I'm back from two builders of car body welding lines, who both order from our catalogue. They need a slim pneumatic locating pin clamp. Its pin finds a 13 mm hole in a sheet panel, and the clamp then pulls the panel down onto a seat. It goes into welding fixtures and robot grippers, where space is tight.

**What it must do**
- Pin 12.7 mm nominal; sheet stacks of 0.6 to 3 mm.
- Force class of a 32 mm bore, on dry air at 0.5 to 0.8 MPa: 345 N theoretical pull at 0.5 MPa, with at least 280 N reaching the panel. Speed 150 mm/s.
- If the air fails, the panel stays gripped without slack, against the full 0.8 MPa pull of 553 N.
- It carries 5 kg, its share of a panel held by several clamps, moved at up to 2 g.
- For loading, the pin stands at least 20 mm above the seat. Once clamped, nothing stands more than 14 mm above the panel, so that the weld gun can pass.

**What it must fit**
- At most 30 mm thick, 90 mm high and 300 mm long with the pin out; at most 1.6 kg.
- Existing brackets, on either side: four M8 screws, 27 mm along by 56 mm across, with two 6 mm dowels midway. The seat face lies 86 mm ahead of the dowels.
- R 1/8 air fittings on one narrow edge. Customers drop in their own 2.9 mm wide switches to read both end positions.

**Conditions**
- Weld spatter, up to 60 °C, two million cycles.
- Whatever wears at the panel is changed with the clamp on its fixture.

We expect to sell 1,200 a year. Works cost should stay under €260, and tooling for the whole product under €12,000. We mill, turn, grind, cut sheet and assemble in house. Around us are suppliers of castings, forgings, extrusions, rubber and plastic mouldings, printed parts, springs, heat treatment and plating.

# The design

**A 32 mm bore in a slim body**

The air sets the loads. At 0.8 MPa the clamp pulls 553 N, and everything from the panel to the lock must carry that. The payload is milder: 5 kg at 2 g plus gravity is 5 × 29.4 = 147 N.

A round bore doesn't fit. Within 30 mm, with 2.5 mm walls, I get 25 mm: 491 mm² less 113 for a 12 mm rod, times 0.5 MPa, is 189 N. The panel needs 280 N. Two such bores would pull enough, but they need two pistons, two sets of seals and a yoke, which works against the cost aim. I take one slot-shaped bore of 20 × 44.5 mm. Its 804 mm² less the rod leaves 691 mm², so 345 N at 0.5 MPa, in a body only 25 mm thick.

The price is a flat wall, 24.5 mm high and 2.5 mm thick. At 0.8 MPa it bends with 0.8 × 24.5²/12 = 40 N mm per mm, or 38 MPa with rigid edges and 58 MPa with free ones. 6063-T6 yields from about 170 MPa, so it carries that pressure, but two million pulses aren't shown. The 2.25 mm of wall under each switch channel bends as well, and may govern. Its stress has to be worked out for fatigue, and a pressure test must prove it. The oval piston cannot turn, so flats on the rod keep the hook upright.

**A pin that gets out of the gun's way**

The pin must stand 20 mm high for loading, yet only 14 mm may remain above the clamped panel. A fixed pin cannot do both, so the pin travels with the piston. With a 12 mm stroke it sinks from 24.3 to 12.3 mm.

A flat hook lies in the pin's slot. A spring could push it out, but spatter could then hold it in. I use a fixed 4 mm dowel in a cam slot, which drives the hook both ways. From the clamped end the first 7 mm are straight, and the next 4.5 mm fold the hook by 2.4°. At 90 mm from the pivot that is 3.8 mm, and the hook stands only 2.9 mm out of the pin, so it disappears.

The pull acts about 7.7 mm off the axis, which makes 4.3 N m. The cam dowel, at least 42 mm from the pivot when clamped, holds this with up to 101 N. The hook's throat, 6.3 × 4 mm, sees about 150 MPa nominal, so I make it of 42CrMo4 at 48 HRC. Even 1.5 times that at the 1.7 mm fillet is 225 MPa, far below the fatigue strength at this hardness. The pull goes through the pivot dowel into the 12 mm rod. The pin's eye is 0.1 mm loose on that dowel, so the pin locates and does not pull. It is case-hardened 16MnCr5 and runs in a hardened stainless seat.

Spatter that falls down the slot meets the hook's sloping belly and leaves through an open chute under the neck.

**Staying shut without air**

A check valve would trap the air, but it leaks down. A toothed pawl with 1 mm pitch could give up to 1 mm, more than the thinnest sheet. A wedge has no steps. A forked plunger straddles flats on a tail rod, and its 13° faces bear on the shoulders behind them. A spring drives it in at every clamping, so it is already set when the air fails.

Each millimetre of panel takes 1/tan 13° = 4.3 mm of the plunger's 16 mm lift. On 3 mm the prongs still overlap the rod by 2.6 mm. There, 553 N on about 7.6 mm² is 73 MPa, light for steel at 52 HRC, which yields near 1500 MPa. But lengths 0.5 mm off at the worst leave 0.4 mm of overlap, and some 630 MPa on its edge. With one sloping face and one straight one, the wedge locks by itself from a friction of tan 6.5° = 0.114. At 0.09 it needs a push of 553 × tan 2.7° = 26 N. The spring gives 24 N and the plunger's seal drags about 6 N.

Release must come in order, or the piston would push on the wedge and jam it. Port A therefore reaches only the plunger and the tail rod's end at first, and not the cylinder. In the last 2 mm of its lift, the plunger's seal uncovers a 1.6 mm feed to the cylinder. At 0.5 MPa the plunger gets 314 × 0.5 = 157 N. The air on the tail rod's end adds 39 N to the 345 N on the wedge. With a friction of 0.23, the wedge then resists with 384 × 0.229 = 88 N, the spring with up to 43 N and the seal with 6 N: 137 N together. A 1.2 mm jet under port A tempers the lift, and a urethane ring lands it on the side plate. I estimate about 510 N at landing, still to be tested.

**What 1,200 a year pays for**

The barrel is extruded, since one die gives the bore, the screw ways and both switch channels. It is then finish milled, polished and hard anodised. The oval piston seal needs a small mould. Castings for the other blocks would add patterns and still need machining on most faces, so I mill them from flat bar: both covers and the piston in 6061, the nose in C45. An aluminium nose would weigh a third as much. But it would put lips 0.8 mm thick and the cam dowel's hole among the spatter, and the mass limit allows steel.

The rods, pin, seat, plunger and tail bush start on the lathe. The rod bush, wiper, rod seal, O-rings, dowels, screws, jet and breather are bought. Two magnets in the piston work the customer's switches. There is no wiring of ours; leads from the upper switch channel leave through a pocket in the end block. Four ball-plugged drillings are spare tappings and carry no air.

**Building it, and changing the pin**

The stack grows forward from the end block: barrel, greased piston with both rods, rod cover. Two M5 tie screws draw it together. The nose covers their heads and shuts in the wiper. The seat goes on next, and pin and hook slide in through it. The two dowels enter from the far side and are tapped M2.5 at that end, so they can be pulled again. A bracket on the far side would cover them, so their ways in are open to the near side too, and the pivot's has a plug at each face. For such a bracket, both dowels are turned round before the clamp is mounted. A set screw holds the cam dowel at its solid end, since the thread leaves only 0.75 mm of wall at the other. There a second set screw stands 1 mm back and closes its hole, and the two change roles when the dowel is turned. Plunger, spring and side plate close the lock from below. Without air, an M3 screw through the breather's hole draws the plunger out.

**Against the brief**

Grip without air asks for a change that the model below doesn't have yet. It holds up the release.

- Pull: 345 N theoretical, met. 280 N on the panel leaves 65 N for friction; to be tested.
- 13 mm hole and 0.6 to 3 mm of sheet: met. The pin is 12.66 mm, and the hook is fully out 7 mm above the seat.
- Speed of 150 mm/s: to be tested, because jet and feed throttle both strokes.
- Grip without air: missed. At nominal sizes the lock is strong enough at every thickness. At the worst tolerances, 0.4 mm of overlap on 3 mm isn't shown to hold, and asks for more lift or closer lengths. Well-greased faces could also come near the friction limit: at 0.09 the wedge needs 26 N, and the spring alone gives 24 N. To be tested at 553 N. The wedge must be flatter than 13°, so that the spring holds it without the seal's drag at the least friction greased faces show when shaken. That angle has to be worked out, and it costs lift, height and force in hand for release: at 10° and a friction of 0.23 the wedge resists with 384 × 0.281 = 108 N, which with spring and seal takes all 157 N, so a still flatter one needs a wider plunger too.
- 5 kg at 2 g: 147 N against 280 N, met if the pull test passes and the other clamps keep the panel level. The hook holds one side only, 1.9 mm inside the seat's edge. Alone, it would let the panel tip at 280 × 1.9/9.6 = 55 N pulled straight off.
- Pin height: 24.3 mm for loading and 12.3 mm above the panel, met.
- Size: 25 mm thick (25.1 over the label), 79.7 mm high and 264.3 mm long, against 30, 90 and 300 mm, met. Mass: estimated at 1.4 kg of the 1.6 allowed, met.
- Brackets, 86 mm to the seat, and R 1/8 fittings: met, with M8 at 27 × 56 mm, 6 mm dowels midway and both G 1/8 ports on top. Switches fit the 3.2 mm channel necks; their switching points are to be tested.
- 60 °C, spatter and two million cycles: to be tested, the lock spring above all.
- Change on the fixture: met with the bracket on either side, since both dowels come out at the free face when their tapped ends look that way, and the seat's screws at the front.
- Cost: not costed. One die, one small mould, bar stock and catalogue parts serve it. Neither €260 for the works nor €12,000 for tooling is shown; both need a costing with suppliers' quotes before release.

Three thin places must be proved on samples before release. The barrel has 2.25 mm between bore and switch channels, the lock rod has 0.85 mm of wall beside its screw, and the nose has 0.95 mm of steel between the blow way and the cover's recess. If the clamp shuts at 0.8 MPa and must open at 0.5, the wedge frees only up to a friction of about 0.20, so the wider plunger must be sized for this case too.

design.py (build123d, millimetres) builds the pieces and their assembly, and ends with product, the parts list, where each made piece names the folder of its shop programs. Its other words: bodies: what moves as one, the first standing still; joins: how the copies of a body hold; joints: a tree, each at 0 in the pose drawn; after: joints that move first; flexible: thin and springy; stops: copies that meet at the end of a range; followers: pushed along until they touch; springs: their two ends; order: each copy with the way it comes from, and how far; show: about six seconds of the product at work; stands: false if it is held, hung or bolted down; mounted: what a wall, door or bench holds; pushed: stays until it is moved on; part_of: the larger machine; yearly: how many are made in a year; spec: the ratings, loads, sizes and flows of such a product; drives: what moves each axis; tools: tool points with their payload; tolerances: datums, sizes and fits that matter, by piece. Part 1 of 2:

FILE: design.py
"""Slim pneumatic locating pin clamp with rod lock: 32 mm equivalent bore, 12.7 mm pin, 0.8 MPa.

The pin points to -x and the ports look up.  Air at port B draws pin and hook onto
the panel, and a spring drives the lock plunger's wedge in before the tail rod's shoulders, at any panel up to 3 mm. The
lock thus stands set whenever the clamp is shut. Air at port A first draws the plunger out, whose seal then uncovers the
cylinder's feed: the piston pushes pin and hook out, and the cam folds the hook into the pin."""
import math
from typing import NamedTuple

from build123d import *


class Size(NamedTuple):
    """A hole: how it is finished (drill, ream or tap; flat or bore with a flat floor), and the chamfer at its mouth."""
    how: str
    d: float
    depth: float
    chamfer: float = 0.0
    pitch: float = 0.0
    onward: float = 0.0

    @property
    def core(self):
        """Diameter and depth of what is drilled before the tap or the reamer; it may go onward as an air way."""
        if self.how == "tap":
            return round(self.d - self.pitch, 1), max(self.depth + 1.5 * self.pitch + 0.1, self.onward)
        if self.how == "ream":
            return round(self.d - 0.2, 1), max(self.depth + 0.6, self.onward)
        return self.d, self.depth


def point_length(d):
    return d / 2 / math.tan(math.radians(DRILL_POINT / 2))


def ball_seat(d, onward=0.0):
    """The reamed mouth of a drilling that a pressed steel ball closes."""
    return Size("ream", d - BALL_GRIP, d - 0.5, 0.2, onward=onward)


TOP, BOTTOM, NEAR, FAR, FRONT, REAR = (0, 0, 1), (0, 0, -1), (0, -1, 0), (0, 1, 0), (-1, 0, 0), (1, 0, 0)
DRILL_POINT = 140

# The stack. Each block has its origin on the axis, in its rear face.
THICK, WIDTH = 25, 65
END_L, BARREL_L, COVER_L, BLOCK_L, NECK_L, FLANGE_L, SEAT_L = 49.5, 44.5, 33, 47, 46, 7, 13
NOSE_L = BLOCK_L + NECK_L
BARREL_X = -END_L
COVER_X = BARREL_X - BARREL_L
NOSE_X = COVER_X - COVER_L
SEAT_X = NOSE_X - NOSE_L
PANEL_X = SEAT_X - FLANGE_L - SEAT_L
EDGE = 0.4
RUN = 0.04  # play of pilots and ground shafts, on the diameter
GRIP = 0.03  # by which a pressed dowel's hole is reamed under size
BUSH_GRIP, WIPER_GRIP = 0.04, 0.08  # oversize of bushes and wiper case
SEAL_LEAD = (2, 0.7)  # the rods' lead-in for their seals, long and deep

# Cylinder
BORE_T, BORE_W, BORE_LEAD = 20, 44.5, 0.6  # 804 mm2, as a round bore of 32
STROKE = 12
ROD_D, TAIL_D = 12, 10
CHROME = 0.01  # on the piston rod's running length, which is ground under size by it
ROD_R = (ROD_D - RUN) / 2 - CHROME
SPIGOT_L, SPIGOT_PLAY = 5, 0.05
OVERTRAVEL = 1  # the piston is still this far off the end block when the hook lies on the bare seat
CORD, GLAND_W, GLAND_DEPTH = 1.5, 2, 1.2  # O-rings of spigots and tail rod
BUMPER_D, BUMPER_L, BUMPERS = 10, 3, [(-2.5, 13.5), (2.5, -13.5)]  # 2.6 MPa on the pads at 0.5 MPa of air, and 4.1 at 0.8
BUMPER_POCKET = Size("flat", BUMPER_D + 0.2, 2, 0.3)
BUMPER_PROUD = BUMPER_L - BUMPER_POCKET.depth
PORT = Size("tap", 9.728, 7.5, 0.3, 0.907)
PORT_A, PORT_B = (-13, 0, WIDTH / 2), (-16, 4.5, WIDTH / 2)

# Tie screws, and the spare tappings over the upper one, which balls close
TIE_Y, TIE_Z = 7.5, 26.5
TIES = [(-TIE_Y, TIE_Z), (TIE_Y, -TIE_Z)]
TIE_D, UPPER_TIE_L, TIE_L = 5, 85, 80
TIE_WAY_D, M5_CLEAR = 6, 5.5
KNURLS, KNURL_R, KNURL_DEPTH = 30, 1.2, 0.04  # the shallow straight knurl of their heads
SMALL_BALL, LARGE_BALL = 3, 4.5
BALL_GRIP = 0.1
SPARE_TAPPING = ball_seat(SMALL_BALL, 4)
END_TAPPING_AT, BARREL_TAPPING_AT, COVER_TAPPING_AT = ((x, -TIE_Y, WIDTH / 2) for x in (-46.5, -25, -4.5))

# Barrel
BARREL_R = 1.5
CHANNEL = [(4.75, 0), (4.75, 0.8), (5.2, 1), (5.2, 1.6), (2.6, 3.6), (1.6, 3.6)]  # half width and depth, from the lip down
SWITCH_D, SWITCH_Z = 4.2, 26.6  # 4 mm C-slot, for switches 2.9 wide that drop in through its neck and lock by their own screw
LIP_RELIEF = Size("flat", 10.2, 1.5)
LIP_RELIEFS = [(-5.5, 0, WIDTH / 2), (-40, 0, WIDTH / 2)]

# End block
LOCK_X, LOCK_FACE_Z, STEP_X = -29.5, -40.5, -41.5
POCKET_L, POCKET_W, POCKET_DEPTH = 14.5, 9.6, 2.2
LEAD_SLOT_L, LEAD_SLOT_W, LEAD_SLOT_DEPTH = 13.5, 5, 8
TAIL_BUSH, TAIL_GLAND_X = Size("bore", 15, 12, 0.4), 2.5
TAIL_BORE = Size("drill", 11, 48.5)
LOCK_BORE = Size("bore", 20, 57.8, 0.7)
A_DROP = Size("tap", 5, 16.5, 0, 0.8, onward=30)  # from the top, through port A; it takes the jet
JET_BORE, JET_L, JET_SUNK = 1.2, 5, 10.5  # the jet tempers the plunger's lift, and its top lies under the fitting's end
FEED, FEED_SPOT, FEED_Z, FEED_SLANT = Size("drill", 1.6, 16.5), Size("flat", 2.5, 0.8), -18.3, 14  # from the cylinder to the lock bore
UPPER_TIE_MOUTH = Size("flat", TIE_WAY_D, 5)
UPPER_TIE_THREAD, TIE_THREAD = Size("tap", TIE_D, 14.3, 0, 0.8), Size("tap", TIE_D, 9.3, 0.3, 0.8)
LOCK_TAPPING, LOCK_TAPPING_AT = ball_seat(LARGE_BALL), (-35.5, 8.5, WIDTH / 2)  # a spare one, left blind
M3_THREAD = Size("tap", 3, 8.2, 0.2, 0.5)

# Side plate
PLATE_L, PLATE_T, PLATE_PITCH = 24, 2.66, 18
PLATE_HOLES = [(side * PLATE_PITCH / 2, side * PLATE_PITCH / 2) for side in (-1, 1)]
M3_CLEAR, M3_SCREW_L, M3_HEAD = 3.4, 10, 3
BREATHER_THREAD, BREATHER_L, BREATHER_AF, BREATHER_HEAD, BREATHER_BORE = Size("tap", 5, PLATE_T, 0, 0.8), 4, 8, 2.8, 2.5

# Rod cover
COVER_CHAMFER = 1.5
NOTCH_L, NOTCH_Y, NOTCH_Z, NOTCH_R = 5.5, 1.5, 22, 3.5
COVER_PILOT_D, COVER_PILOT_L = 22, 2.5
ROD_BUSH = Size("bore", 14, 20, 0.4)  # for an ISO 2795 bush, whose bore is sized last, to 12 H7
ROD_WAY_D = 12.5
WIPER_L, WASHER_T, WASHER_PLAY = 3.5, 1.5, 0.1
WIPER_SEAT, ROD_SEAL_SEAT = Size("bore", 18, WIPER_L + WASHER_T, 0.3), Size("bore", 16, 4, 0.3)  # one behind the other, open to the front
WASHER_X = WIPER_L - COVER_L - COVER_PILOT_L
B_LINE_Z = 16.5
B_DROP, B_LINE = Size("drill", 4, WIDTH / 2 - B_LINE_Z), Size("drill", 3, 21.5)
NOSE_SCREWS, NOSE_SCREW_L = [(-6, 18), (6, -18)], 50
NOSE_THREAD = Size("tap", 5, 10.3, 0.3, 0.8)
DOWEL_D = 4
CLOCK_AT, CLOCK_L = (-6, -18), 10
CLOCK_SEAT, CLOCK_HOLE = Size("ream", DOWEL_D - GRIP, 6, 0.3), Size("ream", DOWEL_D + 0.1, 5, 0.3)

# Nose
BLOCK_W, NECK_W = 67, 24
MOUNT_X, MOUNT_ALONG, MOUNT_ACROSS = -27, 27, 56
MOUNT_BOLTS = [(MOUNT_X + sx * MOUNT_ALONG / 2, sz * MOUNT_ACROSS / 2) for sx, sz in ((-1, -1), (1, -1), (1, 1), (-1, 1))]
MOUNT_DOWELS = [(MOUNT_X, sz * MOUNT_ACROSS / 2) for sz in (-1, 1)]
MOUNT_THREAD, MOUNT_DOWEL = Size("tap", 8, THICK, 0.3, 1.25), Size("ream", 6, THICK, 0.9)
COVER_RECESS = Size("bore", COVER_PILOT_D, COVER_PILOT_L + 0.3, 0.4)
WIPER_ROOM, PIN_WAY_D = Size("drill", 15, 8), 13.5  # the nose overlaps the wiper's case and keeps it in
NOSE_HEAD_SEAT = Size("flat", 9.5, 6)
BLOW_PORT, BLOW_PORT_AT, BLOW_PLUG_L = Size("tap", 4, 6, 0, 0.7), (-5, 0, BLOCK_W / 2), 4  # all but its mouth
BLOW_WAY = Size("drill", 2.5, 26.5)  # into the wiper's room; it leaves 0.95 of steel under the cover's recess
RECESS_W, RECESS_X, LIP_T, LIP_EDGE = 12, -57, 0.8, 0.2
T_SLOT_W, T_SLOT_H = 13.6, 1.1
STRIP_T, STRIP_PLAY = 0.91, 0.15
HOOK_WAY_W, HOOK_WAY_X = 7, -55  # the hook's channel, under the strip
CHUTE_X = -85.5  # the front end of the channel's open twin below, where spatter falls out
CAM_X, CAM_Z, CAM_PIN_L = -68, -0.5, 22
CAM_HOLE = Size("ream", DOWEL_D + 0.03, THICK, 0.3)  # a slip fit, right through
CAM_SCREW, CAM_SCREW_Y, CAM_SCREW_L = Size("tap", 3, 10.5, 0.2, 0.5), 8.7, 8  # on both sides: one bears on the cam pin's solid end
CAM_SCREW_BACK = 1  # and the other stands this far off its tapped end
PULL_THREAD = Size("tap", 2.5, 4, 0.1, 0.45)  # cam pin and pivot pin are drawn out by it; it looks to the face that the bracket leaves free
PIVOT_PORT, PIVOT_PLUG_L = Size("tap", 5, 6.3, 3.1, 0.8), 6  # the pivot pin's way in from either face, countersunk for ISO 10642 M5

# Seat
SEAT_D, SEAT_PITCH = 20, 16
SEAT_FILLET = 0.8
SEAT_SCREWS = [(sy * SEAT_PITCH / 2, sz * SEAT_PITCH / 2) for sy, sz in ((-1, -1), (1, -1), (1, 1), (-1, 1))]
SEAT_HEAD_D, SEAT_GRIP = 6, 3.7  # the counterbores' floors
SEAT_PILOT_D, SEAT_PILOT_L, SEAT_PILOT_FILLET = 16, 2.5, 0.5
SEAT_RECESS = Size("bore", SEAT_PILOT_D, SEAT_PILOT_L + 0.3, 0.6)

# Locating pin and hook, both with their origin on the pivot
PIN_D = 12.7
PIVOT_X, PIVOT_L = -150, 12
HOOK_L = PIVOT_X - PANEL_X
PIN_SHOULDER, PIN_HEIGHT, PIN_TAPER, PIN_BLEND = 5.8, 12.3, 33, 6  # above the seat when clamped
CENTRE_D = 2.4
SLEEVE_D, SLEEVE_X, SLEEVE_EYE_D = 12, (-8.5, 11), DOWEL_D + 0.1  # it passes the seat, so that pin and hook come out at the front
SLEEVE_LEAD, CLEVIS_D = 1.5, 9
SOCKET = Size("ream", CLEVIS_D + 0.1, 17.5, 0.4)
PIN_SLOT_W, PIN_SLOT_X = 4.3, (-95.2, 5.8)
CHEEK_WINDOW_W = 4.4
OVERRUN = BUMPER_PROUD + 0.5  # of window and cam slot: a crushed bumper still ends the stroke first
HOOK_T, HOOK_HALF, TAIL_R, SWING = 4, 5.8, 5.5, 2.4
HOOK_REACH, HOOK_HEAD, THROAT_Z, THROAT_R, CROWN_R = 9.2, 4.5, 4.6, 1.7, 3
BELLY_X, BELLY_R = (-53, -48, -30, -18), 4  # the belly leaves 3 mm round the cam slot, and its front slope turns spatter into the chute
CAM_ARM = PIVOT_X - NOSE_X - CAM_X
CAM_W, CAM_STRAIGHT, CAM_RAMP = 4.2, 7, 4.5

# Piston, with its origin in the rear face
PISTON_X = BARREL_X - SPIGOT_L - OVERTRAVEL
PISTON_L = BARREL_L - 2 * SPIGOT_L - OVERTRAVEL - BUMPER_PROUD - STROKE
PISTON_PLAY, PISTON_LAND = 0.25, 2
SEAL_GROOVE_W, SEAL_GROOVE_DEPTH = 3.8, 2.6
SEAL_GROOVES = [-PISTON_LAND - SEAL_GROOVE_W / 2, PISTON_LAND + SEAL_GROOVE_W / 2 - PISTON_L]
SEAL_L, LIP_SQUEEZE, HEEL_PLAY, LIP_W, SEAL_WEB = 3.2, 0.25, 0.1, 0.9, 1.4
LIP_BACK = 0.6  # the sealing edges lie this far behind the lips' ends, where the mould parts
BAND_W, BAND_T, BAND_GROOVE_W, BAND_GAP = 5.6, 1.5, 5.9, 2
MAGNET_D, MAGNET_L = 4, 3
MAGNET_POCKET = Size("flat", MAGNET_D + 0.1, MAGNET_L + 0.1)
KEY_W, KEY_L, KEY_DEPTH, KEY_R = 10, 15, 2.5, 3.3
JOURNAL_D = TAIL_D - 0.1  # the tail rod's play takes up what the covers are out of line
TAIL_KEY_W, TAIL_KEY_R = 8.1, 2.05
ROD_SEAT, M4_CLEAR = Size("bore", 9, 9.5, 0.4), 4.3

# Piston rod, with its origin in the shoulder, and lock rod, with its origin in the front face
ROD_X = PISTON_X - PISTON_L + KEY_DEPTH
ROD_PIVOT = PIVOT_X - ROD_X
ROD_L = 6 - ROD_PIVOT
ROD_PILOT_L, FLATS_L, FLATS_R, KEY_PLAY = 9, 3, 2, 0.1
CLEVIS_W, CLEVIS_ROOT, CLEVIS_LEAD, CLEVIS_SHOULDER = 4.2, 6, 0.5, ROD_PIVOT + SLEEVE_X[1] + 0.1
ROD_EYE_D, FLATS_W = DOWEL_D + 0.03, KEY_W - KEY_PLAY
ROD_GLAND_X, ROD_GLAND_W, ROD_GLAND_D, SMALL_CORD = 5, 1.5, 7.4, 1
ROD_THREAD, ROD_SCREW_L = Size("tap", 4, 8.5, 0.3, 0.7), 60
TAIL_X, TAIL_L, TAIL_FLATS_W = PISTON_X - KEY_DEPTH, 46, TAIL_KEY_W - KEY_PLAY
WAIST_W, WAIST_X = 6, LOCK_X - 6 - TAIL_X  # the flats that the plunger's fork straddles, and their front end

# Lock plunger, with its origin in its bumper's face. Fork and lock rod are alike on both sides, so either way round is right.
# The wedge is drawn out wholly by its lift, of which each mm of panel takes 4.3; on 3 mm it is still 2.6 in.
# At a friction of 0.09 it holds 553 N only with the seal's drag beside the spring, so it must still become flatter. 0.5 MPa draws it out from under 345 N up to a friction of 0.23.
LOCK_LIFT, WEDGE_ANGLE, WEDGE_HALF = 16, 13, 4.5  # and half the wedge's thickness on the rod's axis, as drawn
WEDGE_SLOPE = math.tan(math.radians(WEDGE_ANGLE))
SHOULDER_X = LOCK_X + WEDGE_HALF - TAIL_X
PLUNGER_Z = LOCK_FACE_Z + LOCK_LIFT
PLUNGER_L, PLUNGER_PLAY, STEM_D, STEM_L = 41.5, 0.1, 15, 14  # the stem guides the spring clear of the seal's bore
CHEEK_GAP, FORK_GAP = JOURNAL_D + 0.5, WAIST_W + 0.4  # the cheeks never leave the rod, and keep the fork square to it
CROTCH_Z, SADDLE_Z, WEDGE_END = 19, 36.3, 1.3  # the fork's root and tip, and how far under the rod's axis a wedge face's round end has its centre
RING_GROOVE_Z, RING_GROOVE_W, RING_GROOVE_D = 16.4, 2.2, 15  # ISO 7425-1 housing, 20 x 15 x 2.2
RING_W, RING_T, RING_CORD = 2, 1, 1.8  # a PTFE ring on its O-ring: it passes the feed unhurt, and drags some 6 N
RELIEF_D, RELIEF_W = 19, 3  # over the ring, it lets the air into the feed
FOOT_Z, PAD_D, PAD_BORE, PAD_L = 2, 12, 6, 4  # a urethane ring stands proud of the steel foot, and lands on the plate round the breather
PAD_POCKET = Size("flat", PAD_D + 0.2, PAD_L - FOOT_Z, 0.3)
RELEASE_THREAD = Size("tap", 3, 7, 1, 0.5)  # without air, an M3 screw put in for the breather draws the plunger out
SPRING_D, SPRING_WIRE, SPRING_COILS, SPRING_FREE = 18.5, 1.4, 5.5, 47  # 24 N set and 47 N drawn out, at 40% of the wire's strength; shot-peened, with ground ends
SPRING_L = STEM_L + LOCK_LIFT

LABEL_L, LABEL_W, LABEL_T = 20, 52.5, 0.1
AXIS_Z = -LOCK_FACE_Z + PLATE_T + M3_HEAD


def on(way, *points):
    """Places at these points, on a face that looks this way."""
    return Locations(*(Plane(origin=p, z_dir=way).location for p in points))


def across(x, spots):
    """(y, z) spots in the plane at x."""
    return [(x, y, z) for y, z in spots]


def sideways(y, spots):
    """(x, z) spots in the plane at y."""
    return [(x, y, z) for x, z in spots]


class Drilled(BasePartObject):
    """Takes a hole of this size out of the part, along -Z of each place."""

    def __init__(self, size):
        r, (core_d, core_depth) = size.d / 2, size.core
        tip = 0 if size.how in ("flat", "bore") else point_length(core_d)
        corners = [(0, 0), (r + size.chamfer, 0), (r, size.chamfer), (r, size.depth), (core_d / 2, size.depth), (core_d / 2, core_depth), (0, core_depth + tip)]
        section = Face(Wire.make_polygon([(x, 0, -z) for x, z in dict.fromkeys(corners)]))
        super().__init__(Solid.revolve(section, 360, Axis.Z), mode=Mode.SUBTRACT)


def oval(inset=0.0):
    """The bore's outline, drawn in by inset."""
    with BuildSketch() as outline:
        SlotOverall(BORE_W - 2 * inset, BORE_T - 2 * inset, rotation=90)
    return outline.sketch


def oval_prism(x0, x1, inset):
    with BuildPart() as prism:
        extrude(Plane.YZ.offset(x0) * oval(inset), x1 - x0)
    return prism.part


def oval_groove(x, width, depth):
    """What a groove round an oval takes away; its depth counts from the bore."""
    return oval_prism(x - width / 2, x + width / 2, 0) - oval_prism(x - width / 2, x + width / 2, depth)


def oval_spigot():
    """A cover's spigot along +x, with its O-ring groove."""
    with BuildPart() as spigot:
        extrude(Plane.YZ * oval(SPIGOT_PLAY), SPIGOT_L)
        chamfer(spigot.faces().sort_by(Axis.X)[-1].edges(), EDGE)
        add(oval_groove(SPIGOT_L / 2, GLAND_W, GLAND_DEPTH), mode=Mode.SUBTRACT)
    return spigot.part


def oval_ring(section):
    """A section (x, height above the bore) carried round the oval."""
    with BuildPart() as ring:
        sweep(Pos(0, BORE_T / 2) * section, Plane.YZ * oval().wire())
    return ring.part


def broad_edges(part):
    """The outer edges of the two broad faces."""
    return [e for y in (0, -1) for e in part.faces().sort_by(Axis.Y)[y].outer_wire().edges()]


def waist_outline():
    """Corners (x, z) of a flat on the lock rod; its rear end is the roof-shaped shoulder that the wedge bears on."""
    r = TAIL_D / 2
    return [(WAIST_X, -r), (SHOULDER_X + r * WEDGE_SLOPE, -r), (SHOULDER_X, 0), (SHOULDER_X + r * WEDGE_SLOPE, r), (WAIST_X, r)]


def wedge_plane(side):
    """The plunger's rear (1) or front (-1) wedge face, from where it meets the rod's axis; its x runs down the face."""
    return Plane((side * WEDGE_HALF, 0, -PLUNGER_Z), x_dir=(side * WEDGE_SLOPE, 0, -1), z_dir=(side, 0, WEDGE_SLOPE))


def fork_outline():
    """Corners (y, z) of the gap in the plunger: between the cheeks, down the saddle that rides on the rod, and between the prongs."""
    half = [(CHEEK_GAP / 2, PLUNGER_L), (CHEEK_GAP / 2, SADDLE_Z + (CHEEK_GAP - FORK_GAP) / 2), (FORK_GAP / 2, SADDLE_Z), (FORK_GAP / 2, CROTCH_Z)]
    return half[::-1] + [(-y, z) for y, z in half]


def folded(x, z):
    """Where a point that stands at (x, z) beside the folded hook lies on the hook."""
    c, s = math.cos(math.radians(SWING)), math.sin(math.radians(SWING))
    return x * c + z * s, z * c - x * s


def cam_track():
    """The cam pin's way through the hook, from clamped to released, with the overrun at both ends."""
    return [(-CAM_ARM - OVERRUN, CAM_Z), (CAM_STRAIGHT - CAM_ARM, CAM_Z), folded(CAM_STRAIGHT + CAM_RAMP - CAM_ARM, CAM_Z), folded(STROKE + OVERRUN - CAM_ARM, CAM_Z)]


def hook_outline():
    """Corners (x, z, radius) of the hook."""
    face, crown = -HOOK_L, -HOOK_L - HOOK_HEAD
    back = lambda x, radius: (x, folded(x, -TAIL_R)[1], radius)
    return [(TAIL_R, HOOK_HALF, TAIL_R - 0.5), (-CAM_ARM - 13, HOOK_HALF, 20), (face, THROAT_Z, THROAT_R), (face, HOOK_REACH, 0.4), (crown, HOOK_REACH, CROWN_R), back(crown, 2),
            back(BELLY_X[0], BELLY_R), *((x, -HOOK_HALF, BELLY_R) for x in BELLY_X[1:3]), back(BELLY_X[3], 20), back(TAIL_R, TAIL_R - 0.5)]


def pin_outline():
    """Corners (x, r, radius) of the locating pin, from the tip back."""
    r, tip = (PIN_D - RUN) / 2, -HOOK_L - PIN_HEIGHT
    tip_r = r - (PIN_HEIGHT - PIN_SHOULDER) * math.tan(math.radians(PIN_TAPER))
    return [(tip, tip_r, 0.8), (-HOOK_L - PIN_SHOULDER, r, PIN_BLEND), (SLEEVE_X[0] - SLEEVE_LEAD, r, 0), (SLEEVE_X[0], SLEEVE_D / 2, 0),
            (SLEEVE_X[1] - EDGE, SLEEVE_D / 2, 0), (SLEEVE_X[1], SLEEVE_D / 2 - EDGE, 0)]


def rounded(corners):
    """A sketch through corners (x, y, radius)."""
    with BuildSketch() as outline:
        Polygon(*(c[:2] for c in corners), align=None)
        for x, y, radius in corners:
            if radius:
                fillet(outline.vertices().sort_by_distance((x, y, 0))[0], radius)
    return outline.sketch


def barrel_section(bore_stock=0.0):
    half = [(y, WIDTH / 2 - depth) for y, depth in CHANNEL] + [(CHANNEL[-1][0], SWITCH_Z)]
    with BuildSketch() as channel:
        Polygon(*((-y, z) for y, z in half), *half[::-1], align=None)
        with Locations((0, SWITCH_Z)):
            Circle(SWITCH_D / 2)
    with BuildSketch() as section:
        RectangleRounded(THICK, WIDTH, BARREL_R)
        add(oval(bore_stock), mode=Mode.SUBTRACT)
        with GridLocations(2 * TIE_Y, 2 * TIE_Z, 2, 2):
            Circle(TIE_WAY_D / 2, mode=Mode.SUBTRACT)
        with PolarLocations(0, 2):
            add(channel.sketch, mode=Mode.SUBTRACT)
    return section.sketch


def lip_hollow(height):
    """Corners of the hollow between a seal's lips."""
    return [(SEAL_L, LIP_W - height - LIP_SQUEEZE), (SEAL_WEB, -height / 2 - 0.3), (SEAL_WEB, 0.3 - height / 2), (SEAL_L, LIP_SQUEEZE - LIP_W)]


def lip_section(height):
    """A U-shaped lip seal for a groove of this height, its heel at x = 0 and its lips toward +x."""
    with BuildSketch() as section:
        Polygon((0, HEEL_PLAY - height), (SEAL_L - LIP_BACK, -height - LIP_SQUEEZE), (SEAL_L, HEEL_PLAY - height), *lip_hollow(height),
                (SEAL_L, -HEEL_PLAY), (SEAL_L - LIP_BACK, LIP_SQUEEZE), (0, -HEEL_PLAY), align=None)
    return section.sketch


def make_end_block():
    with BuildPart() as block:
        with BuildSketch(Plane.XZ):
            Polygon((0, LOCK_FACE_Z), (0, WIDTH / 2), (-END_L, WIDTH / 2), (-END_L, -WIDTH / 2), (STEP_X, -WIDTH / 2), (STEP_X, LOCK_FACE_Z), align=None)
        extrude(amount=THICK / 2, both=True)
        chamfer([e for e in broad_edges(block) if e.center().X == 0 or e.center().Z in (WIDTH / 2, LOCK_FACE_Z)], EDGE)
        add(Pos(-END_L) * Rot(Z=180) * oval_spigot())
        for length, width, depth in ((POCKET_L, POCKET_W, POCKET_DEPTH), (LEAD_SLOT_L, LEAD_SLOT_W, LEAD_SLOT_DEPTH)):
            with BuildSketch(Plane.XY.offset(WIDTH / 2)):
                with Locations((-END_L, 0)):
                    SlotOverall(2 * length, width)
            extrude(amount=-depth, mode=Mode.SUBTRACT)
        face = -END_L - SPIGOT_L
        with on(FRONT, (face, 0, 0)):
            Drilled(TAIL_BORE)
            Drilled(TAIL_BUSH)
        with on(BOTTOM, (LOCK_X, 0, LOCK_FACE_Z)):
            Drilled(LOCK_BORE)
        with on(BOTTOM, *((LOCK_X + x, y, LOCK_FACE_Z) for x, y in PLATE_HOLES)):
            Drilled(M3_THREAD)
        with on(FRONT, (-END_L, *TIES[0])):
            Drilled(UPPER_TIE_MOUTH)
            Drilled(UPPER_TIE_THREAD)
        with on(FRONT, (-END_L, *TIES[1])):
            Drilled(TIE_THREAD)
        # Port A opens through the jet into the tail rod's bore, and so over the plunger
        with on(TOP, PORT_A):
            Drilled(PORT)
            Drilled(A_DROP)
        # The plunger's seal uncovers the feed in the last 2 mm of its lift; until then the cylinder is vented through the breather
        with Locations(Pos(face, 0, FEED_Z) * Rot(Y=FEED_SLANT - 90)):
            Drilled(FEED)
            Cylinder(FEED_SPOT.d / 2, 2 * FEED_SPOT.depth, mode=Mode.SUBTRACT)
        with on(TOP, END_TAPPING_AT):
            Drilled(SPARE_TAPPING)
        with on(TOP, LOCK_TAPPING_AT):
            Drilled(LOCK_TAPPING)
    return block.part


def make_barrel():
    with BuildPart() as barrel:
        extrude(Plane.YZ * barrel_section(), BARREL_L, dir=FRONT)
        ends = barrel.faces().filter_by(Axis.X)
        chamfer([e for f in ends for e in f.inner_wires().sort_by(SortBy.LENGTH)[-1].edges()], BORE_LEAD)
        with on(TOP, *LIP_RELIEFS):
            Drilled(LIP_RELIEF)
        with on(TOP, BARREL_TAPPING_AT):
            Drilled(SPARE_TAPPING)
    return barrel.part


def make_rod_cover():
    with BuildPart() as cover:
        Box(COVER_L, THICK, WIDTH, align=(Align.MAX, Align.CENTER, Align.CENTER))
        chamfer(cover.edges().filter_by(Axis.X), COVER_CHAMFER)
        with BuildSketch(Plane.YZ.offset(-COVER_L)):
            for side in (1, -1):
                with Locations((-side * (NOTCH_Y + THICK / 2), side * (NOTCH_Z + THICK / 2))):
                    RectangleRounded(THICK, THICK, NOTCH_R)
        extrude(amount=NOTCH_L, mode=Mode.SUBTRACT)
        add(oval_spigot())
        with on(REAR, *across(SPIGOT_L, BUMPERS)):
            Drilled(BUMPER_POCKET)
        face = -COVER_L - COVER_PILOT_L
        with BuildSketch(Plane.YZ.offset(face)):
            Circle((COVER_PILOT_D - RUN) / 2)
        extrude(amount=COVER_PILOT_L)
        chamfer(cover.faces().sort_by(Axis.X)[0].edges(), EDGE)
        with on(REAR, (SPIGOT_L, 0, 0)):
            Hole(ROD_WAY_D / 2)
            Drilled(ROD_BUSH)
        with on(FRONT, (face, 0, 0)):
            Drilled(WIPER_SEAT)
        with on(FRONT, (face + WIPER_SEAT.depth, 0, 0)):
            Drilled(ROD_SEAL_SEAT)
        with on(REAR, *across(0, TIES)):
            Hole(M5_CLEAR / 2)
        with on(FRONT, *across(-COVER_L, NOSE_SCREWS)):
            Drilled(NOSE_THREAD)
        with on(FRONT, (-COVER_L, *CLOCK_AT)):
            Drilled(CLOCK_SEAT)
        # Port B opens into the cylinder
        with on(TOP, PORT_B):
            Drilled(PORT)
            Drilled(B_DROP)
        with on(REAR, (SPIGOT_L, PORT_B[1], B_LINE_Z)):
            Drilled(B_LINE)
        with on(TOP, COVER_TAPPING_AT):
            Drilled(SPARE_TAPPING)
    return cover.part


def make_nose():
    with BuildPart() as nose:
        with BuildSketch(Plane.XZ) as outline:
            Rectangle(BLOCK_L, BLOCK_W, align=(Align.MAX, Align.CENTER))
            Rectangle(NOSE_L, NECK_W, align=(Align.MAX, Align.CENTER))
            chamfer(outline.vertices().group_by(Axis.X)[0] + outline.vertices().group_by(Axis.Y)[0] + outline.vertices().group_by(Axis.Y)[-1], EDGE)
        extrude(amount=THICK / 2, both=True)
        chamfer(broad_edges(nose), EDGE)
        for way in (NEAR, FAR):
            with on(way, *sideways(way[1] * THICK / 2, MOUNT_BOLTS)):
                Drilled(MOUNT_THREAD)
            with on(way, *sideways(way[1] * THICK / 2, MOUNT_DOWELS)):
                Drilled(MOUNT_DOWEL)
        with on(REAR, (0, 0, 0)):
            Hole(PIN_WAY_D / 2)
            Drilled(WIPER_ROOM)
            Drilled(COVER_RECESS)
        with on(REAR, (0, *CLOCK_AT)):
            Drilled(CLOCK_HOLE)
        with on(FRONT, *across(-BLOCK_L, NOSE_SCREWS)):
            Hole(M5_CLEAR / 2)
            Drilled(NOSE_HEAD_SEAT)
        with on(FRONT, (-NOSE_L, 0, 0)):
            Drilled(SEAT_RECESS)
        with on(FRONT, *across(-NOSE_L, SEAT_SCREWS)):
            Drilled(M3_THREAD)
        # The strip's recess and T-slot, and the hook's channel under them
        for width, height in ((RECESS_W, LIP_T + T_SLOT_H), (T_SLOT_W, T_SLOT_H)):
            with BuildSketch(Plane.XY.offset(NECK_W / 2 - LIP_T - T_SLOT_H)):
                SlotCenterPoint((-NOSE_L, 0), (RECESS_X, 0), width)
            extrude(amount=height, mode=Mode.SUBTRACT)
        with BuildSketch():
            SlotCenterPoint((-NOSE_L, 0), (HOOK_WAY_X, 0), HOOK_WAY_W)
        extrude(amount=NECK_W / 2, mode=Mode.SUBTRACT)
        with BuildSketch():
            SlotCenterPoint(((CHUTE_X + HOOK_WAY_X) / 2, 0), (HOOK_WAY_X, 0), HOOK_WAY_W)
        extrude(amount=-NECK_W / 2, mode=Mode.SUBTRACT)
        for z, width, size in ((NECK_W / 2, RECESS_W, LIP_EDGE), (-NECK_W / 2, HOOK_WAY_W, EDGE)):
            rim = nose.edges().filter_by_position(Axis.Z, z - 0.01, z + 0.01).filter_by_position(Axis.X, 1 - NOSE_L, -1 - BLOCK_L)
            chamfer([e for e in rim if abs(e.center().Y) < width / 2 + 0.01], size)
        # Cam pin and pivot pin go in and out at whichever face the bracket leaves free
        for way in (NEAR, FAR):
            with on(way, (CAM_X, way[1] * THICK / 2, CAM_Z)):
                Drilled(CAM_HOLE)
            with on(way, (PIVOT_X - NOSE_X, way[1] * THICK / 2, 0)):
                Drilled(PIVOT_PORT)
        with on(BOTTOM, *((CAM_X, side * CAM_SCREW_Y, -NECK_W / 2) for side in (-1, 1))):
            Drilled(CAM_SCREW)
        with on(TOP, BLOW_PORT_AT):
            Drilled(BLOW_PORT)
            Drilled(BLOW_WAY)
    return nose.part


def make_neck_strip():
    with BuildPart() as strip:
        with BuildSketch():
            Circle(T_SLOT_W / 2 - STRIP_PLAY)
            Rectangle(NOSE_L + RECESS_X - STRIP_PLAY, T_SLOT_W - 2 * STRIP_PLAY, align=(Align.MAX, Align.CENTER))
        extrude(amount=STRIP_T)
    return strip.part


def make_seat():
    face, r, pilot = -FLANGE_L - SEAT_L, PIN_D / 2, (SEAT_PILOT_D - RUN) / 2
    with BuildPart() as seat:
        with BuildSketch(Plane.YZ):
            Rectangle(THICK, NECK_W)
        extrude(amount=-FLANGE_L)
        with BuildSketch():
            Polygon((face, 0), (SEAT_PILOT_L, 0), (SEAT_PILOT_L, pilot - EDGE), (SEAT_PILOT_L - EDGE, pilot), (0, pilot), (0, SEAT_D / 2),
                    (face + EDGE, SEAT_D / 2), (face, SEAT_D / 2 - EDGE), align=None)
        revolve(axis=Axis.X)
        for x, radius in ((-FLANGE_L, SEAT_FILLET), (0, SEAT_PILOT_FILLET)):
            fillet(seat.edges().filter_by(GeomType.CIRCLE).filter_by_position(Axis.X, x - 0.1, x + 0.1), radius)
        for way, x in ((REAR, SEAT_PILOT_L), (FRONT, face)):
            with on(way, (x, 0, 0)):
                Drilled(Size("flat", 2 * r, SEAT_L, EDGE))
        with on(FRONT, *across(face, SEAT_SCREWS)):
            CounterBoreHole(M3_CLEAR / 2, SEAT_HEAD_D / 2, -face - SEAT_GRIP)
    return seat.part


def make_locating_pin():
    outline = pin_outline()
    tip = outline[0][0]
    with BuildPart() as pin:
        revolve(rounded([(SLEEVE_X[1], 0, 0), (tip, 0, 0), *outline][::-1]), Axis.X)
        with on(FRONT, (tip, 0, 0)):
            Cone(0, CENTRE_D / 2, CENTRE_D / 2 * math.sqrt(3), align=(Align.CENTER, Align.CENTER, Align.MAX), mode=Mode.SUBTRACT)
        with on(REAR, (SLEEVE_X[1], 0, 0)):
            Drilled(SOCKET)
        with BuildSketch():
            SlotCenterPoint((sum(PIN_SLOT_X) / 2, 0), (PIN_SLOT_X[1], 0), PIN_SLOT_W)
        extrude(amount=SLEEVE_D, both=True, mode=Mode.SUBTRACT)
        with BuildSketch(Plane.XZ):
            Circle(SLEEVE_EYE_D / 2)
            with Locations((STROKE / 2 - CAM_ARM, CAM_Z)):
                SlotCenterToCenter(STROKE + 2 * OVERRUN, CHEEK_WINDOW_W)
        extrude(amount=SLEEVE_D, both=True, mode=Mode.SUBTRACT)
    return pin.part


def make_hook():
    track = cam_track()
    with BuildPart() as hook:
        with BuildSketch(Plane.XZ):
            add(rounded(hook_outline()))
            Circle((DOWEL_D + RUN) / 2, mode=Mode.SUBTRACT)
            for a, b in zip(track, track[1:]):
                SlotCenterPoint(((a[0] + b[0]) / 2, (a[1] + b[1]) / 2), b, CAM_W, mode=Mode.SUBTRACT)
        extrude(amount=HOOK_T / 2, both=True)
    return hook.part


def clevis_outline():
    """Corners (x, r) of the piston rod's front end, from the tip back."""
    r, clevis = ROD_R, CLEVIS_D / 2
    return [(-ROD_L, clevis - CLEVIS_LEAD), (CLEVIS_LEAD - ROD_L, clevis), (CLEVIS_SHOULDER, clevis), (CLEVIS_SHOULDER, r - SEAL_LEAD[1]), (CLEVIS_SHOULDER + SEAL_LEAD[0], r)]


def make_piston_rod():
    r, pilot = ROD_R, (ROD_SEAT.d - RUN) / 2
    with BuildPart() as rod:
        with BuildSketch():
            Polygon((-ROD_L, 0), (ROD_PILOT_L, 0), (ROD_PILOT_L, pilot - EDGE), (ROD_PILOT_L - EDGE, pilot), (0, pilot), (0, r), *clevis_outline()[::-1], align=None)
            with Locations((ROD_GLAND_X, ROD_GLAND_D / 2)):
                Rectangle(ROD_GLAND_W, r, align=(Align.CENTER, Align.MIN), mode=Mode.SUBTRACT)
        revolve(axis=Axis.X)
        with on(REAR, (ROD_PILOT_L, 0, 0)):
            Drilled(ROD_THREAD)
        with BuildSketch():
            for side in (1, -1):
                with Locations((0, side * (FLATS_W / 2 + FLATS_R))):
                    SlotCenterToCenter(2 * FLATS_L, 2 * FLATS_R)
            SlotCenterPoint((-ROD_L, 0), (ROD_PIVOT + CLEVIS_ROOT, 0), CLEVIS_W)
            with Locations((-ROD_L, 0)):
                RegularPolygon(CLEVIS_W / 2 + EDGE, 4)
        extrude(amount=ROD_D, both=True, mode=Mode.SUBTRACT)
        with on(NEAR, (ROD_PIVOT, -ROD_D / 2, 0)):
            Hole(ROD_EYE_D / 2)
    return rod.part


def make_piston():
    with BuildPart() as piston:
        extrude(Plane.YZ * oval(PISTON_PLAY), PISTON_L, dir=FRONT)
        chamfer([e for f in piston.faces().filter_by(Axis.X) for e in f.edges()], EDGE)
        for x in SEAL_GROOVES:
            add(oval_groove(x, SEAL_GROOVE_W, SEAL_GROOVE_DEPTH), mode=Mode.SUBTRACT)
        add(oval_groove(-PISTON_L / 2, BAND_GROOVE_W, BAND_T + RUN), mode=Mode.SUBTRACT)
        with BuildSketch(Plane.YZ.offset(-PISTON_L)):
            RectangleRounded(KEY_W, KEY_L, KEY_R)
        extrude(amount=KEY_DEPTH, mode=Mode.SUBTRACT)
        with on(FRONT, (KEY_DEPTH - PISTON_L, 0, 0)):
            Drilled(ROD_SEAT)
        with BuildSketch(Plane.YZ):
            RectangleRounded(TAIL_KEY_W, JOURNAL_D + KEY_PLAY, TAIL_KEY_R)
        extrude(amount=-KEY_DEPTH, mode=Mode.SUBTRACT)
        with on(REAR, (0, 0, 0)):
            Hole(M4_CLEAR / 2)
        for way in (TOP, BOTTOM):
            with on(way, (-PISTON_L / 2, 0, way[2] * (BORE_W / 2 - BAND_T - RUN))):
                Drilled(MAGNET_POCKET)
    return piston.part


def make_piston_seal():
    return oval_ring(lip_section(SEAL_GROOVE_DEPTH))


def make_lock_rod():
    r, hole, waist = JOURNAL_D / 2, M4_CLEAR / 2, WAIST_W / 2
    with BuildPart() as rod:
        with BuildSketch():
            Polygon((0, hole), (TAIL_L, hole), (TAIL_L, r - SEAL_LEAD[1]), (TAIL_L - SEAL_LEAD[0], r), (EDGE, r), (0, r - EDGE), align=None)
        revolve(axis=Axis.X)
        for side in (1, -1):
            with BuildSketch(Plane.XZ.offset(side * waist)):
                Polygon(*waist_outline(), align=None)
            extrude(amount=side * r, mode=Mode.SUBTRACT)
            # The ramp that passes the tail bush's O-ring, and the flat that clocks the rod in the piston
            with BuildSketch():
                Polygon(*[(WAIST_X, side * waist), (WAIST_X, side * (waist + r)), (WAIST_X - r, side * (waist + r))][::side], align=None)
                with Locations((0, side * (TAIL_FLATS_W + r) / 2)):
                    Rectangle(2 * FLATS_L, r)
            extrude(amount=TAIL_D, both=True, mode=Mode.SUBTRACT)
    return rod.part


def make_lock_plunger():
    body, stem = (LOCK_BORE.d - PLUNGER_PLAY) / 2, STEM_D / 2
    with BuildPart() as plunger:
        with BuildSketch(Plane.XZ):
            Polygon((0, FOOT_Z), (stem - EDGE, FOOT_Z), (stem, FOOT_Z + EDGE), (stem, STEM_L), (body - EDGE, STEM_L), (body, STEM_L + EDGE),
                    (body, PLUNGER_L - EDGE), (body - EDGE, PLUNGER_L), (0, PLUNGER_L), align=None)
            with Locations((RING_GROOVE_D / 2, RING_GROOVE_Z)):
                Rectangle(body, RING_GROOVE_W, align=(Align.MIN, Align.CENTER), mode=Mode.SUBTRACT)
            with Locations((RELIEF_D / 2, RING_GROOVE_Z + RING_GROOVE_W / 2)):
                Rectangle(body, RELIEF_W, align=(Align.MIN, Align.MIN), mode=Mode.SUBTRACT)
        revolve(axis=Axis.Z)
        with BuildSketch(Plane.YZ):
            Polygon(*fork_outline(), align=None)
        extrude(amount=LOCK_BORE.d, both=True, mode=Mode.SUBTRACT)
        for side in (1, -1):
            with BuildSketch(wedge_plane(side)):
                SlotCenterPoint((-LOCK_LIFT, 0), (WEDGE_END, 0), CHEEK_GAP)
            extrude(amount=LOCK_BORE.d, mode=Mode.SUBTRACT)
        with on(BOTTOM, (0, 0, FOOT_Z)):
            Drilled(PAD_POCKET)
        with on(BOTTOM, (0, 0, PAD_L)):
            Drilled(RELEASE_THREAD)
    return plunger.part


def make_tail_bush():
    r, bore, length = (TAIL_BUSH.d + BUSH_GRIP) / 2, TAIL_D / 2, TAIL_BUSH.depth
    with BuildPart() as bush:
        with BuildSketch():
            Polygon((0, bore + EDGE), (EDGE, bore), (length, bore), (length, r - EDGE), (length - EDGE, r), (0, r), align=None)
            with Locations((TAIL_GLAND_X, bore)):
                Rectangle(GLAND_W, 2 * GLAND_DEPTH, mode=Mode.SUBTRACT)
        revolve(axis=Axis.X)
    return bush.part


def make_seal_washer():
    return sleeve(ROD_WAY_D, WIPER_SEAT.d - WASHER_PLAY, WASHER_T)


def make_side_plate():
    with BuildPart() as plate:
        with BuildSketch():
            RectangleRounded(PLATE_L, THICK, EDGE)
        extrude(amount=PLATE_T)
        with Locations(*PLATE_HOLES):
            Hole(M3_CLEAR / 2)
        Hole(BREATHER_THREAD.d / 2)
    return plate.part


def make_lock_spring():
    return sleeve(SPRING_D - 2 * SPRING_WIRE, SPRING_D, SPRING_L)


# Bought parts
def sleeve(bore, d, length, lead=0.0):
    with BuildPart() as part:
        with BuildSketch():
            Circle(d / 2)
            if bore:
                Circle(bore / 2, mode=Mode.SUBTRACT)
        extrude(amount=length)
        if lead:
            chamfer([e for e in part.edges().filter_by(GeomType.CIRCLE) if e.radius > d / 2 - 0.01], lead)
    return part.part


def dowel(d, length):
    return sleeve(0, d, length, d / 10)


def pull_dowel(d, length):
    with BuildPart() as pin:
        add(dowel(d, length))
        with on(TOP, (0, 0, length)):
            Drilled(PULL_THREAD)
    return pin.part


def cap_screw(d, length, knurled=False):
    head, key = {3: (5.5, 2.5), 4: (7, 3), 5: (8.5, 4)}[d]
    with BuildPart() as screw:
        with BuildSketch(Plane.XZ):
            Polygon((0, -length), (0.38 * d, -length), (d / 2, 0.12 * d - length), (d / 2, 0), (head / 2, 0), (head / 2, 0.9 * d), (head / 2 - 0.08 * d, d), (0, d), align=None)
        revolve(axis=Axis.Z)
        with BuildSketch(Plane.XY.offset(d)):
            RegularPolygon(key / 2, 6, major_radius=False)
        extrude(amount=-0.55 * d, mode=Mode.SUBTRACT)
        if knurled:
            with BuildSketch(Plane.XY.offset(d)):
                with PolarLocations(head / 2 + KNURL_R - KNURL_DEPTH, KNURLS):
                    Circle(KNURL_R)
            extrude(amount=-0.9 * d, mode=Mode.SUBTRACT)
    return screw.part


def make_pivot_plug():
    r, head, key = PIVOT_PORT.d / 2, PIVOT_PORT.chamfer, 3
    with BuildPart() as screw:
        with BuildSketch(Plane.XZ):
            Polygon((0, -PIVOT_PLUG_L), (r - 0.5, -PIVOT_PLUG_L), (r, 0.5 - PIVOT_PLUG_L), (r, -head), (r + head, 0), (0, 0), align=None)
        revolve(axis=Axis.Z)
        with BuildSketch():
            RegularPolygon(key / 2, 6, major_radius=False)
        extrude(amount=-0.7 * head, mode=Mode.SUBTRACT)
    return screw.part


def make_breather():
    with BuildPart() as breather:
        with BuildSketch():
            RegularPolygon(BREATHER_AF / 2, 6, major_radius=False)
        extrude(amount=BREATHER_HEAD)
        Cylinder(BREATHER_THREAD.d / 2, BREATHER_L, align=(Align.CENTER, Align.CENTER, Align.MAX))
        chamfer(breather.faces().sort_by(Axis.Z)[0].edges(), EDGE)
        Hole(BREATHER_BORE / 2)
    return breather.part


def set_screw(d, length, key):
    with BuildPart() as screw:
        Cylinder(d / 2, length, align=(Align.CENTER, Align.CENTER, Align.MAX))
        chamfer(screw.faces().sort_by(Axis.Z)[0].edges(), 0.12 * d)
        with BuildSketch():
            RegularPolygon(key / 2, 6, major_radius=False)
        extrude(amount=-0.39 * length, mode=Mode.SUBTRACT)
    return screw.part


def make_jet():
    with BuildPart() as jet:
        add(set_screw(A_DROP.d, JET_L, 2.5))
        Hole(JET_BORE / 2)
    return jet.part


def o_ring(bore, cord):
    with BuildPart() as ring:
        Torus((bore + cord) / 2, cord / 2)
    return ring.part


def ball(d):
    with BuildPart() as part:
        Sphere(d / 2)
    return part.part


def make_spigot_o_ring():
    with BuildSketch() as cord:
        with Locations((0, CORD / 2 - GLAND_DEPTH)):
            Circle(CORD / 2)
    return oval_ring(cord.sketch)


def make_wear_band():
    with BuildPart() as band:
        add(oval_prism(-BAND_W / 2, BAND_W / 2, RUN))
        add(oval_prism(-BAND_W / 2, BAND_W / 2, RUN + BAND_T), mode=Mode.SUBTRACT)
        Box(BAND_W, BORE_T, BAND_GAP, align=(Align.CENTER, Align.MIN, Align.CENTER), mode=Mode.SUBTRACT)
    return band.part


def make_rod_seal():
    with BuildPart() as seal:
        revolve(Pos(0, ROD_SEAL_SEAT.d / 2) * lip_section((ROD_SEAL_SEAT.d - ROD_D) / 2), Axis.X)
    return seal.part


def make_wiper():
    r, case, length = ROD_D / 2, (WIPER_SEAT.d + WIPER_GRIP) / 2, WIPER_L
    with BuildPart() as wiper:
        with BuildSketch():
            Polygon((0, r + 0.5), (0, case - EDGE), (-EDGE, case), (-length, case), (-length, case - 1), (-1.5, case - 1), (-length - 1, r + 0.4), (-length - 1, r - LIP_SQUEEZE), (-1.5, r + 0.5), align=None)
        revolve(axis=Axis.X)
    return wiper.part


def make_label():
    with BuildPart() as label:
        with BuildSketch(Plane.XZ):
            RectangleRounded(LABEL_L, LABEL_W, 1)
        extrude(amount=LABEL_T)
    return label.part


def at(x, y=0.0, z=0.0, way=TOP):
    """A place measured from the rear face and the axis; the piece's +z looks this way."""
    return Pos(x, y, z + AXIS_Z) * {TOP: Rot(), BOTTOM: Rot(X=180), NEAR: Rot(X=90), FAR: Rot(X=-90), FRONT: Rot(Y=-90), REAR: Rot(Y=90)}[way]


def spot(x, y=0.0, z=0.0):
    return [x, y, z + AXIS_Z]


def plug(point, way, d, x=0.0):
    """A ball's place, flush in the mouth of a drilling of the block whose origin is at x."""
    centre = Vector(point) - Vector(way) * d / 2
    return at(x + centre.X, centre.Y, centre.Z)

if __name__ == "__main__":
    piston_seal, spigot_o_ring, m3_screw = make_piston_seal(), make_spigot_o_ring(), cap_screw(3, M3_SCREW_L)
    bumper, magnet, nose_screw = sleeve(0, BUMPER_D, BUMPER_L), sleeve(0, MAGNET_D, MAGNET_L, 0.2), cap_screw(5, NOSE_SCREW_L)
    small_ball, pivot_plug, cam_screw = ball(SMALL_BALL), make_pivot_plug(), set_screw(3, CAM_SCREW_L, 1.5)
    head_x, plate_z, ring_z = NOSE_X + NOTCH_L, LOCK_FACE_Z - PLATE_T, PLUNGER_Z + RING_GROOVE_Z
    magnet_z = BORE_W / 2 - BAND_T - RUN - MAGNET_POCKET.depth
    assembly = Compound(children=[
        at(0) * make_end_block(),  # End block-1
        at(BARREL_X) * make_barrel(),  # Barrel-1
        at(COVER_X) * make_rod_cover(),  # Rod cover-1
        at(NOSE_X) * make_nose(),  # Nose-1
        at(NOSE_X + RECESS_X, 0, NECK_W / 2 - LIP_T - T_SLOT_H) * make_neck_strip(),  # Neck strip-1
        at(SEAT_X) * make_seat(),  # Seat-1
        at(PIVOT_X) * make_locating_pin(),  # Locating pin-1
        at(PIVOT_X) * make_hook(),  # Hook-1
        at(ROD_X) * make_piston_rod(),  # Piston rod-1
        at(PISTON_X) * make_piston(),  # Piston-1
        at(PISTON_X + SEAL_GROOVES[0] - SEAL_GROOVE_W / 2) * piston_seal,  # Piston seal-1
        at(PISTON_X + SEAL_GROOVES[1] + SEAL_GROOVE_W / 2) * Rot(Z=180) * piston_seal,  # Piston seal-2
        at(PISTON_X - PISTON_L / 2) * make_wear_band(),  # Wear band-1
        *[at(PISTON_X - PISTON_L / 2, 0, way[2] * magnet_z, way) * magnet for way in (TOP, BOTTOM)],  # Magnet
        at(TAIL_X) * make_lock_rod(),  # Lock rod-1
        at(TAIL_X + TAIL_L, way=REAR) * cap_screw(ROD_THREAD.d, ROD_SCREW_L),  # Rod screw, thread lock-1
        at(ROD_X + ROD_GLAND_X, way=REAR) * o_ring(7, SMALL_CORD),  # Rod O-ring-1
        at(PIVOT_X, -PIVOT_L / 2, 0, FAR) * pull_dowel(DOWEL_D, PIVOT_L),  # Pivot pin-1
        *[at(PIVOT_X, way[1] * THICK / 2, 0, way) * pivot_plug for way in (FAR, NEAR)],  # Pivot plug, nylon patch
        at(NOSE_X + CAM_X, -CAM_PIN_L / 2, CAM_Z, FAR) * pull_dowel(DOWEL_D, CAM_PIN_L),  # Cam pin-1
        *[at(NOSE_X + CAM_X, y, CAM_Z - DOWEL_D / 2 - CAM_SCREW_L - back, BOTTOM) * cam_screw for y, back in ((-CAM_SCREW_Y, 0), (CAM_SCREW_Y, CAM_SCREW_BACK))],  # Cam pin set screw, thread lock
        at(NOSE_X + BLOW_PORT_AT[0], 0, BLOCK_W / 2 - 0.5) * set_screw(4, BLOW_PLUG_L, 2),  # Blow port plug, thread lock-1
        *[at(SEAT_X - SEAT_GRIP, y, z, FRONT) * m3_screw for y, z in SEAT_SCREWS],  # Seat screw, thread lock
        *[at(NOSE_X - BLOCK_L + NOSE_HEAD_SEAT.depth, y, z, FRONT) * nose_screw for y, z in NOSE_SCREWS],  # Nose screw
        at(NOSE_X + CLOCK_SEAT.depth, *CLOCK_AT, FRONT) * dowel(DOWEL_D, CLOCK_L),  # Nose dowel-1
        at(head_x, *TIES[0], FRONT) * cap_screw(TIE_D, UPPER_TIE_L, knurled=True),  # Upper tie screw-1
        at(head_x, *TIES[1], FRONT) * cap_screw(TIE_D, TIE_L, knurled=True),  # Tie screw-1
        *[at(x) * spigot_o_ring for x in (BARREL_X - SPIGOT_L / 2, COVER_X + SPIGOT_L / 2)],  # Spigot O-ring
        *[at(PISTON_X - PISTON_L - STROKE, y, z, FRONT) * bumper for y, z in BUMPERS],  # Bumper
        at(COVER_X + SPIGOT_L, way=FRONT) * sleeve(ROD_D, ROD_BUSH.d + BUSH_GRIP, ROD_BUSH.depth, 0.3),  # Rod bush-1
        at(BARREL_X - SPIGOT_L) * make_tail_bush(),  # Tail bush-1
        at(BARREL_X - SPIGOT_L + TAIL_GLAND_X, way=REAR) * o_ring(TAIL_D + GLAND_DEPTH - CORD, CORD),  # Tail O-ring-1
        at(COVER_X + WASHER_X + WASHER_T) * make_rod_seal(),  # Rod seal-1
        at(COVER_X + WASHER_X, way=REAR) * make_seal_washer(),  # Seal washer-1
        at(COVER_X + WASHER_X) * make_wiper(),  # Wiper-1
        plug(END_TAPPING_AT, TOP, SMALL_BALL) * small_ball,  # Small ball plug-1
        plug(BARREL_TAPPING_AT, TOP, SMALL_BALL, BARREL_X) * small_ball,  # Small ball plug-2
        plug(COVER_TAPPING_AT, TOP, SMALL_BALL, COVER_X) * small_ball,  # Small ball plug-3
        plug(LOCK_TAPPING_AT, TOP, LARGE_BALL) * ball(LARGE_BALL),  # Large ball plug-1
        at(*PORT_A[:2], PORT_A[2] - JET_SUNK) * make_jet(),  # Jet, thread lock-1
        at(LOCK_X, 0, PLUNGER_Z) * make_lock_plunger(),  # Lock plunger-1
        at(LOCK_X, 0, PLUNGER_Z) * sleeve(PAD_BORE, PAD_D, PAD_L),  # Plunger bumper-1
        at(LOCK_X, 0, ring_z) * o_ring((RING_GROOVE_D + LOCK_BORE.d) / 2 - RING_T - RING_CORD, RING_CORD),  # Plunger O-ring-1
        at(LOCK_X, 0, ring_z - RING_W / 2) * sleeve(LOCK_BORE.d - 2 * RING_T, LOCK_BORE.d, RING_W),  # Plunger seal ring-1
        at(LOCK_X, 0, LOCK_FACE_Z) * make_lock_spring(),  # Lock spring-1
        at(LOCK_X, 0, plate_z) * make_side_plate(),  # Side plate-1
        *[at(LOCK_X + x, y, plate_z, BOTTOM) * m3_screw for x, y in PLATE_HOLES],  # Plate screw, thread lock
        at(LOCK_X, 0, plate_z, BOTTOM) * make_breather(),  # Breather-1
        at(BARREL_X - BARREL_L / 2, -THICK / 2) * make_label(),  # Label-1
    ])


def made(folder, material, finish):
    return {"folder": folder, "material": material, "finish": finish}


def rubber(name):
    return {"bought": name, "material": "rubber NBR", "finish": "black rubber"}


def hard_dowel(d, length):
    return {"bought": f"hardened ground dowel pin ISO 8734 {d}x{length}", "material": "bearing steel 100Cr6", "finish": "steel"}


def tapped_dowel(d, length):
    return {**hard_dowel(d, length), "bought": f"hardened ground pull dowel {d}x{length}, tapped M{PULL_THREAD.d}",
            "threads": [{"male": False, "d": PULL_THREAD.d, "pitch": PULL_THREAD.pitch, "from": [0, 0, length], "to": [0, 0, length - PULL_THREAD.depth]}]}


def black(name):
    return {"bought": name, "finish": "blackened steel"}


def put(*copies, way=None, travel=0, **more):
    return {"put": list(copies), **({"from": way, "travel": travel} if way else {}), **more}


def copies(name, count):
    return [f"{name}-{k + 1}" for k in range(count)]


def air(inlet, outlet, **valve):
    return {"of": "air", "bar": BAR, "in": inlet, "out": outlet, **valve}


def stacked(datum, *faces):
    """Tolerances that hold these faces to the datum along the clamp."""
    return {"datums": [datum], "features": [{"at": p, "place": STACK_BAND} for p in faces]}


BAR, PULL_RATED, PULL_PEAK = 8, 345, 553
STACK_BAND = 0.05  # on each length between seat, hook and wedge: 0.5 at the worst in all, inside the overtravel and the wedge's reach
BUSH_BAND = [-0.012, 0.006]  # on the tail bush's outside: 15 s7, which stays tight in its H7 seat at 70 C
CLAMP_Z = HOOK_REACH - 1.5
CLAMP_AT = spot(PANEL_X, 0, CLAMP_Z)
IN_PORT_A, IN_PORT_B = (spot(x + port[0], port[1], port[2] - 2) for x, port in ((0, PORT_A), (COVER_X, PORT_B)))
OVER_PLUNGER = spot(LOCK_X + LOCK_BORE.d / 2 - 2, 0, TAIL_D)

product = {
    "name": "Pneumatic locating pin clamp",
    "yearly": 1200,
    "pieces": {
        "End block": made("end_block", "aluminium 6061-T6", "#a39d98 anodised aluminium"),
        "Barrel": made("barrel", "aluminium 6063-T6", "#dcdad4 anodised aluminium"),
        "Rod cover": made("rod_cover", "aluminium 6061-T6", "#1b1b1d anodised aluminium"),
        "Nose": made("nose", "steel C45", "blackened steel"),
        "Neck strip": made("neck_strip", "steel DC01", "blackened steel"),
        "Seat": made("seat", "stainless steel 420", "#aaa39c stainless steel"),
        "Locating pin": made("locating_pin", "case-hardening steel 16MnCr5", "steel"),
        "Hook": made("hook", "alloy steel 42CrMo4", "blackened steel"),
        "Piston rod": made("piston_rod", "steel C45", "chrome"),
        "Piston": made("piston", "aluminium 6061-T6", "aluminium"),
        "Piston seal": made("piston_seal", "rubber NBR", "black rubber"),
        "Lock rod": made("lock_rod", "alloy steel 42CrMo4", "steel"),
        "Lock plunger": made("lock_plunger", "alloy steel 42CrMo4", "steel"),
        "Lock spring": made("lock_spring", "spring steel", "steel"),
        "Tail bush": made("tail_bush", "phosphor bronze", "bronze"),
        "Seal washer": made("seal_washer", "brass C360", "brass"),
        "Side plate": made("side_plate", "aluminium 6061-T6", "aluminium"),
        "Wear band": {"bought": "guide strip 5.6 x 1.5, cut to length", "material": "acetal (POM)", "finish": "white plastic", "flexible": True},
        "Magnet": {"bought": "MAGNET 4x3"},
        "Rod screw, thread lock": black("ISO4762 M4x60"),
        "Rod O-ring": rubber("ORING 7x1"),
        "Pivot pin": tapped_dowel(DOWEL_D, PIVOT_L),
        "Pivot plug, nylon patch": black("ISO10642 M5x6"),
        "Cam pin": tapped_dowel(DOWEL_D, CAM_PIN_L),
        "Cam pin set screw, thread lock": black("ISO4026 M3x8"),
        "Blow port plug, thread lock": black("ISO4026 M4x4"),
        "Seat screw, thread lock": black("ISO4762 M3x10"),
        "Nose screw": black("ISO4762 M5x50"),
        "Nose dowel": hard_dowel(DOWEL_D, CLOCK_L),
        "Upper tie screw": {"bought": "ISO4762 M5x85", "finish": "zinc steel"},
        "Tie screw": {"bought": "ISO4762 M5x80", "finish": "zinc steel"},
        "Spigot O-ring": rubber("O-ring 32 x 1.5 NBR 70, as it lies in its oval groove"),
        "Bumper": {"bought": "urethane bumper pad 10 x 3", "material": "TPU", "finish": "#d9c9a0 plastic"},
        "Rod bush": {"bought": "sintered bronze bush 12 x 14 x 20", "material": "sintered bronze", "finish": "bronze"},
        "Tail O-ring": rubber("ORING 9.5x1.5"),
        "Rod seal": rubber("pneumatic U-cup rod seal 12 x 16 x 3.2 NBR"),
        "Wiper": rubber("metal-cased rod wiper 12 x 18 x 3.5 NBR"),
        "Small ball plug": {"bought": "BALL 3"},
        "Large ball plug": {"bought": "BALL 4.5"},
        "Jet, thread lock": {"bought": f"threaded orifice insert M{A_DROP.d}x{JET_L}, hexagon socket, bore {JET_BORE}", "material": "brass C360", "finish": "brass",
                             "threads": [{"male": True, "d": A_DROP.d, "pitch": A_DROP.pitch, "from": [0, 0, 0], "to": [0, 0, -JET_L]}]},
        "Plunger bumper": {"bought": f"urethane bumper ring {PAD_D} x {PAD_BORE} x {PAD_L}, 90 Shore A", "material": "TPU", "finish": "#d9c9a0 plastic"},
        "Plunger O-ring": rubber("ORING 15x1.8"),
        "Plunger seal ring": {"bought": "PTFE slipper seal ring 20 x 18 x 2", "material": "PTFE", "finish": "#3f6f78 plastic", "flexible": True},
